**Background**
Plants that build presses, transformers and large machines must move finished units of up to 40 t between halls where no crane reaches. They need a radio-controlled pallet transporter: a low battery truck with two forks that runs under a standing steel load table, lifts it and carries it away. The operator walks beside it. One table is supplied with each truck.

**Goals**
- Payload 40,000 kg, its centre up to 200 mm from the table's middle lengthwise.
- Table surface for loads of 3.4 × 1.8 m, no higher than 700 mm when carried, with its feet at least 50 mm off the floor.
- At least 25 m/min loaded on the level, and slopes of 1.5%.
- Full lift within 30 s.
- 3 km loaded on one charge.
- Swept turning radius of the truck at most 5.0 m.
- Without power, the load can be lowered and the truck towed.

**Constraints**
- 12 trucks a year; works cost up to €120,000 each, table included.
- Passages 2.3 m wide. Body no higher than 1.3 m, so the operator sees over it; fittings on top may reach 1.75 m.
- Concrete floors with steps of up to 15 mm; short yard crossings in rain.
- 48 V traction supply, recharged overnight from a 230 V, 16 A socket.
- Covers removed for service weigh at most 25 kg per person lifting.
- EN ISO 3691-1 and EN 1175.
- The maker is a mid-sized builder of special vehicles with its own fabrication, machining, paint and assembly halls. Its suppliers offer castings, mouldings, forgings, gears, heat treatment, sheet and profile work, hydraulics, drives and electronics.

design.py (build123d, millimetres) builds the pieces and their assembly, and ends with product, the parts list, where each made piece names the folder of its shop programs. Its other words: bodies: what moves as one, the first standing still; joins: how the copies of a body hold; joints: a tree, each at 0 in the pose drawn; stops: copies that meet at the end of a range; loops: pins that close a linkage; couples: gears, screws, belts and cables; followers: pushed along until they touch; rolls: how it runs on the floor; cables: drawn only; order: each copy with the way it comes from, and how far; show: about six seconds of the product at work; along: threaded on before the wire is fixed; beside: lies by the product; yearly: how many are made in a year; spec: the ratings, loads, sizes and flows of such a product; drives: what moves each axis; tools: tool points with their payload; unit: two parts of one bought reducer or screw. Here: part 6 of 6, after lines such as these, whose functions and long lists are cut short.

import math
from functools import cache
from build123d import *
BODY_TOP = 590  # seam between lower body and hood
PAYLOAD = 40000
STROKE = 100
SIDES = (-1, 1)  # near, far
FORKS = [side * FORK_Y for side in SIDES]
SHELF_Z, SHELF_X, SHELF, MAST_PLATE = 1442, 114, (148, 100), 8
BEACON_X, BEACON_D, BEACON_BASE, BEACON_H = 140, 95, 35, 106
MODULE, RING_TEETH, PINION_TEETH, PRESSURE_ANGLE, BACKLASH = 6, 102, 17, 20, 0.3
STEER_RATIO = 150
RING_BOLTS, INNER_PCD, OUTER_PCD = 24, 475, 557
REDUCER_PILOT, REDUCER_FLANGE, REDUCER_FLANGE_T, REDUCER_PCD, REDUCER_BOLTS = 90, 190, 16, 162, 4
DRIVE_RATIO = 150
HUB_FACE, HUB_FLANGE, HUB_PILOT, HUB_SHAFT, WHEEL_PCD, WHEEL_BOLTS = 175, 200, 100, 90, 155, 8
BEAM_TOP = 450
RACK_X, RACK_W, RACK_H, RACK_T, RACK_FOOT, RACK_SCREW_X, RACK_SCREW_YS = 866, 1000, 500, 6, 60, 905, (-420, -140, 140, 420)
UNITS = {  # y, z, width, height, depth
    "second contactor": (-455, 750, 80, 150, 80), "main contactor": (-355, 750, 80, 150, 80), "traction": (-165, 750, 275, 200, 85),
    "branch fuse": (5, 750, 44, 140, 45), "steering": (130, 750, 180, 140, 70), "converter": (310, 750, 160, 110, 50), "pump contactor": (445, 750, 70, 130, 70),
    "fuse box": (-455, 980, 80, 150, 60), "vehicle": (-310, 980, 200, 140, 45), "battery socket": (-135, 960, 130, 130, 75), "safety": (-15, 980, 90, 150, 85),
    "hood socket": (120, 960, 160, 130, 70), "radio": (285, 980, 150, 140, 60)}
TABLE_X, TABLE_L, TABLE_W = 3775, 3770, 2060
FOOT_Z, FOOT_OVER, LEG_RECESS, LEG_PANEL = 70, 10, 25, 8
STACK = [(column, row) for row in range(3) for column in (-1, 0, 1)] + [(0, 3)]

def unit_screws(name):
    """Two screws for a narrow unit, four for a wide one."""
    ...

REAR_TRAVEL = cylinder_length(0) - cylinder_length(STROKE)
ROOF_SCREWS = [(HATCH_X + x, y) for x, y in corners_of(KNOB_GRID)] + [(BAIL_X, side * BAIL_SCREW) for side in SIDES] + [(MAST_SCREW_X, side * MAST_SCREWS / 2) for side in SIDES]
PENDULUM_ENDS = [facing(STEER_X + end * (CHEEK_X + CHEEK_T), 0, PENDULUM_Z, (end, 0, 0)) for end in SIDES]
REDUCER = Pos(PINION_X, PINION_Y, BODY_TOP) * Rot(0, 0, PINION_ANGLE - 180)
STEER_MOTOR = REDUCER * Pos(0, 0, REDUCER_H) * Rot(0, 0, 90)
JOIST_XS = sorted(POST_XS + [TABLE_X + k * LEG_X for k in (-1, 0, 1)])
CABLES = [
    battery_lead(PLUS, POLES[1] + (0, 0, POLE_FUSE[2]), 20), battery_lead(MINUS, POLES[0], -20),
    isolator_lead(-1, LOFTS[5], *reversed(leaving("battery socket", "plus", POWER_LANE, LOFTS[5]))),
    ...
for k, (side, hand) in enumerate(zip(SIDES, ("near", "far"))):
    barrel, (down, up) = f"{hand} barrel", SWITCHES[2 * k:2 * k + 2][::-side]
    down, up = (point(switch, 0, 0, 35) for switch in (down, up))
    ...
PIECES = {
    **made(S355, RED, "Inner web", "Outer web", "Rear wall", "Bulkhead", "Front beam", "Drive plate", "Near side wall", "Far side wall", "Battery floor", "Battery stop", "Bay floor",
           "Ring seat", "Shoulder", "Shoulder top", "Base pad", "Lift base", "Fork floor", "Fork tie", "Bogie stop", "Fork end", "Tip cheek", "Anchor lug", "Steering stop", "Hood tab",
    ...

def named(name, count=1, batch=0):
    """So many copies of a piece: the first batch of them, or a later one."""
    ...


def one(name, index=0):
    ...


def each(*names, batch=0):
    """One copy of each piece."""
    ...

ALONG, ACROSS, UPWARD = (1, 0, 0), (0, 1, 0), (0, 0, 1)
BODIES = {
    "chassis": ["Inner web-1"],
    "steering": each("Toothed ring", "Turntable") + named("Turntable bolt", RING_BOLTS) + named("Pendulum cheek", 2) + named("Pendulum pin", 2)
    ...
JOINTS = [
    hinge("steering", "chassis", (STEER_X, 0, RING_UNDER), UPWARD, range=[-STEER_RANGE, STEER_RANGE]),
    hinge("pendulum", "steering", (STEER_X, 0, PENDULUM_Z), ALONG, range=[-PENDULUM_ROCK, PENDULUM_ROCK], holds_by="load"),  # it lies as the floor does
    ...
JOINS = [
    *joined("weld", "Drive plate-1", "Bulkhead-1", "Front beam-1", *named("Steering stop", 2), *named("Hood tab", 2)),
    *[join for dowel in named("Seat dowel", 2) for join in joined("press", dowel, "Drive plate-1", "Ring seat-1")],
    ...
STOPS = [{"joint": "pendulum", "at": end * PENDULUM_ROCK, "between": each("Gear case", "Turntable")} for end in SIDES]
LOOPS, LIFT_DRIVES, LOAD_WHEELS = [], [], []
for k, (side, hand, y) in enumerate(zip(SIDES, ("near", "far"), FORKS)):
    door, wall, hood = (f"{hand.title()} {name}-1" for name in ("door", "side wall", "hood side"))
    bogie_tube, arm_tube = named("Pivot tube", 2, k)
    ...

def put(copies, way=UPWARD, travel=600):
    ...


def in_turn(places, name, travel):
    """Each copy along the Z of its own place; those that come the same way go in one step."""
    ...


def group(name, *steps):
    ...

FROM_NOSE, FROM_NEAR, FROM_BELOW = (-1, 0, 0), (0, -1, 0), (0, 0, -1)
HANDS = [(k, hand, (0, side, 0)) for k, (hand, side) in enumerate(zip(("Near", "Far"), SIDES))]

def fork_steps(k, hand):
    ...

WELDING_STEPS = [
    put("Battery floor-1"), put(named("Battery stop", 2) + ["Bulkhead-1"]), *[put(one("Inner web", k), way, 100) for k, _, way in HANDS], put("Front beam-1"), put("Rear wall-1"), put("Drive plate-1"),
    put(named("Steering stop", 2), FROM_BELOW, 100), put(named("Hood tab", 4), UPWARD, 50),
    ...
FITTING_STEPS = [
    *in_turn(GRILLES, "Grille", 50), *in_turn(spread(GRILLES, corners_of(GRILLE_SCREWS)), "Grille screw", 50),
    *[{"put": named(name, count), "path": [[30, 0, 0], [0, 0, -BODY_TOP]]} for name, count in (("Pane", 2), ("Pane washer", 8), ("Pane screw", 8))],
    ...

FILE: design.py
DRIVE_STEPS = [
    put(named("Seat dowel", 2), UPWARD, 60), put("Ring seat-1", FROM_BELOW, BODY_TOP), {"put": ["Ring bed-1"], "in_place": "poured"},
    put(named("Limit switch", 2), UPWARD, 120), put(named("Limit nut", 2), UPWARD, 60), put(named("Limit nut", 2, 1), FROM_BELOW, 100),
    group("steering gear", put(each("Steering reducer", "Steering shaft", "Steering sun")), put("Pinion key-1", Plane(REDUCER).x_dir, 120)),
    put("@steering gear", UPWARD, 200), put(named("Reducer screw", REDUCER_BOLTS), UPWARD, 500),
    *[put(copy, FROM_BELOW, BODY_TOP) for copy in each("Pinion", "Pinion plate", "Pinion bolt")],
    group("drive", put("Turntable-1"), put(named("Pendulum cheek", 2), FROM_BELOW, 100), put(each("Inner ring", "Toothed ring"), UPWARD, 100), put(named("Turntable bolt", RING_BOLTS), FROM_BELOW, 80),
          group("axle", put(each("Gear case", "Gear input") + named("Gear hub", 2)), *[put(one("Pivot bush", 8 + k), (end, 0, 0), 100) for k, end in enumerate(SIDES)]),
          put("@axle", FROM_BELOW, 300), *in_turn(PENDULUM_ENDS, "Pendulum pin", 200), put(named("Keeper", 2, 2), ACROSS, 150),
          *[put(named("Keeper bolt", 2, 4 + k) + [one("Pivot nipple", 4 + k)], (end, 0, 0), 60) for k, end in enumerate(SIDES)],
          *[step for k, _, way in HANDS for step in (put(each("Drive rim", "Drive tyre", batch=k), way, 250), put(named("Wheel bolt", WHEEL_BOLTS, k), way, 200))]),
    put("@drive", FROM_BELOW), put(named("Ring bolt", RING_BOLTS), UPWARD, 100),
    group("traction motor", put(each("Motor case", "Motor stator", "Motor rotor") + named("Motor bearing", 2)), put(named("Motor key", 2), ACROSS, 150)),
    put("@traction motor", UPWARD, 200), put(named("Motor screw", 4), UPWARD, 400), put(each("Brake flange", "Brake body", "Brake lever", "Brake switch", "Brake plate", "Brake disc"), UPWARD, 150),
    put("Traction encoder-1", UPWARD, 60), put(named("Brake screw", 3), UPWARD, 120),
    group("steering motor", put(each("Steering motor", "Steering rotor", "Steering brake", "Steering encoder")), put("Steering key-1", Plane(STEER_MOTOR).x_dir, 120)),
    put("@steering motor", UPWARD, 100), put(named("Steering screw", 4), UPWARD, 350)]
SUPPLY_STEPS = [
    put(each("Oil tank", "Charger"), UPWARD, 700), put(named("Bay screw", 8), UPWARD, 800), put("Pump motor-1", UPWARD, 200), put(named("Pump screw", 4), UPWARD, 350),
    put("Isolator-1", ACROSS, 100), put(named("Isolator screw", 4), ACROSS, 50),
    put(each("Valve block", "Flow divider"), UPWARD, 200), put(named("Valve screw", 4) + named("Divider screw", 4), UPWARD, 200),
    group("controls", put("Control plate-1"),
          put(each("Battery socket", "Hood socket", "Fuse box", "Branch fuse", "Main contactor", "Second contactor", "Pump contactor", "Traction controller", "Steering controller", "Converter",
                   "Vehicle controller", "Safety relay", "Radio receiver") + named("Standoff", 4), FROM_NOSE, 100),
          put(named("Unit screw", sum(len(unit_screws(name)) for name in UNITS)) + ["Output board-1"], FROM_NOSE, 120), put(named("Board screw", 4), FROM_NOSE, 100)),
    put("@controls"), put(named("Plate screw", len(RACK_SCREW_YS))),
    put(each("Battery tray", "Battery cells"), UPWARD, 1200),
    *[step for k, hand, _ in HANDS for step in (group(f"{hand} clamp", put(one("Battery clamp", k)), put(one("Clamp pad", k), FROM_BELOW, 150)), put(f"@{hand} clamp", UPWARD, 300))],
    put(named("Clamp bolt", 4) + ["Main fuse-1"], UPWARD, 300)]
COVER_STEPS = [
    put("Door screw-1", FROM_NOSE, 50),
    group("hood", put("Near hood side-1"), put("Far hood side-1", ACROSS, 100), put("Panel stop-1"),
          group("roof", put("Roof-1"), put(named("Roof pad", len(ROOF_SCREWS)), FROM_BELOW, 50)), put("@roof", UPWARD, 100),
          *[step for k, _, way in HANDS for step in (put(named("Grip", 2, k), way, 60), put(one("Vent", k), Vector(-1, way[1], 0).normalized(), 60))],
          put("Grommet-1", UPWARD, 30)),
    put("@hood"), put(named("Hood screw", 2), ALONG, 40),
    group("desk", put("Control box-1"), put(each("Stop button", "Key switch", "Reset button", "Display"), FROM_NOSE, 150), put(named("Button nut", 4), ALONG, 60)),
    group("nose panel", put("Nose panel-1"), put(named("Panel nut", 2), ALONG, 30), put("@desk", ALONG, 100), put("Bezel-1", FROM_NOSE, 30), put(named("Bezel screw", 4), FROM_NOSE, 40),
          put(named("Bezel nut", 4), ALONG, 80)),
    put("@nose panel", FROM_NOSE, 200), put(named("Panel screw", 2) + named("Strap", 2), FROM_NOSE, 50), put(named("Strap screw", 4), FROM_NOSE, 50),
    put(each("Battery plug", "Hood plug"), UPWARD, 200),
    group("hatch", put("Hatch-1"), put("Hatch gasket-1", FROM_BELOW, 50)), put(named("Hatch spacer", 4), UPWARD, 50), put("@hatch", UPWARD, 50), put(named("Knob", 4) + ["Bail-1"], UPWARD, 50),
    group("mast", put("Mast base-1"), put("Mast post-1", UPWARD, 50), put("Aerial arm-1", ALONG, 100)), put("@mast", UPWARD, 50),
    put(named("Bail screw", 2) + named("Mast screw", 2), UPWARD, 300), put("Aerial-1", UPWARD, 50),
    group("mast head", put("Mast shelf-1"), put("Mast head-1", FROM_BELOW, 50), put(each("Beacon base", "Beacon dome"), UPWARD, 50), put("Horn-1", ALONG, 150),
          put(named("Beacon screw", 2) + named("Horn screw", 2), FROM_BELOW, 60)),
    put("@mast head", UPWARD, 200), put("Mast bolt-1", FROM_NEAR, 60), put(each("Transmitter", "Transmitter desk"), UPWARD, 100)]
LOAD_STEPS = [
    group("table", put(named("Table joist", len(JOIST_XS))), *[put(one("Table side", k), way, 100) for k, _, way in HANDS],
          put("Table end-1", FROM_NOSE, 150), put("Table end-2", ALONG, 150), put("Table plate-1", UPWARD, 50),
          *[put(named(name, count), FROM_BELOW, 400) for name, count in (("Table post", 8), ("Leg panel", 4), ("Table foot", 4))]),
    put("@table"), put(named("Sill", 2), UPWARD, 100),
    *[step for k in range(len(STACK)) for step in (put(one("Concrete block", k), UPWARD, 800), put(named("Batten", 2, k), UPWARD, 100))]]


def lifts(share):
    """All four cylinders, so far down."""
    return {f"{hand} {end} lift": -share * travel for hand in ("near", "far") for end, travel in (("front", STROKE), ("rear", REAR_TRAVEL))}


product = {
    "name": "Radio-controlled pallet transporter, 40 t",
    "yearly": 12,
    "pieces": PIECES,
    "bodies": BODIES,
    "joins": JOINS,
    "joints": JOINTS,
    "stops": STOPS,
    "loops": LOOPS,
    "couples": [
        {"follows": "pinion", "drive": "steering", "ratio": -RING_TEETH / PINION_TEETH, "between": ["Pinion-1", "Toothed ring-1"]},
        {"follows": "steering rotor", "drive": "pinion", "ratio": STEER_RATIO, "between": ["Steering sun-1", "Steering shaft-1"], "unit": True},
        {"follows": "traction rotor", "drive": "traction", "ratio": DRIVE_RATIO, "between": ["Gear input-1", "Gear hub-1"], "unit": True}],
    "followers": [{"joint": "table", "between": [one("Table joist", len(JOIST_XS) - 1), "Beam top-1", "Beam top-2"], "toward": -1}],
    "rolls": {"along": list(ALONG), "wheels": [["traction", "Drive tyre-1"], ["second drive wheel", "Drive tyre-2"]] + LOAD_WHEELS, "driven_by": "traction"},
    "drives": [
        {"joint": "steering", "by": ["Steering motor-1", "Steering rotor-1"], "rated": 4000, "peak": 6000, "speed": 18, "brake": True},
        {"joint": "traction", "by": ["Motor stator-1", "Motor rotor-1"], "rated": 3600, "peak": 6000, "speed": 143, "brake": True},
        *LIFT_DRIVES],
    "tools": [{"on": one("Beam top", k), "at": [TABLE_X, y, BEAM_TOP], "payload_kg": PAYLOAD / 2} for k, y in enumerate(FORKS)],
    "cables": CABLES,
    "order": WELDING_STEPS + FITTING_STEPS + fork_steps(0, "near") + fork_steps(1, "far") + DRIVE_STEPS + SUPPLY_STEPS + COVER_STEPS + LOAD_STEPS,
    "show": [
        {"move": {"traction": -360}, "seconds": 2},
        {"move": lifts(1), "seconds": 1.5},
        {"move": lifts(0), "seconds": 1.5},
        {"move": {"steering": 60}, "seconds": 0.7},
        {"move": {"steering": 0}, "seconds": 0.7},
        {"move": {"traction": 0}, "seconds": 2}],
    "beside": each("Transmitter", "Transmitter desk"),
    "spec": {"size": [None, TABLE_W + 2 * FOOT_OVER, SHELF_Z + MAST_PLATE + BEACON_H], "volts": 48,
             "grams": 4426000 + 1000000},
}
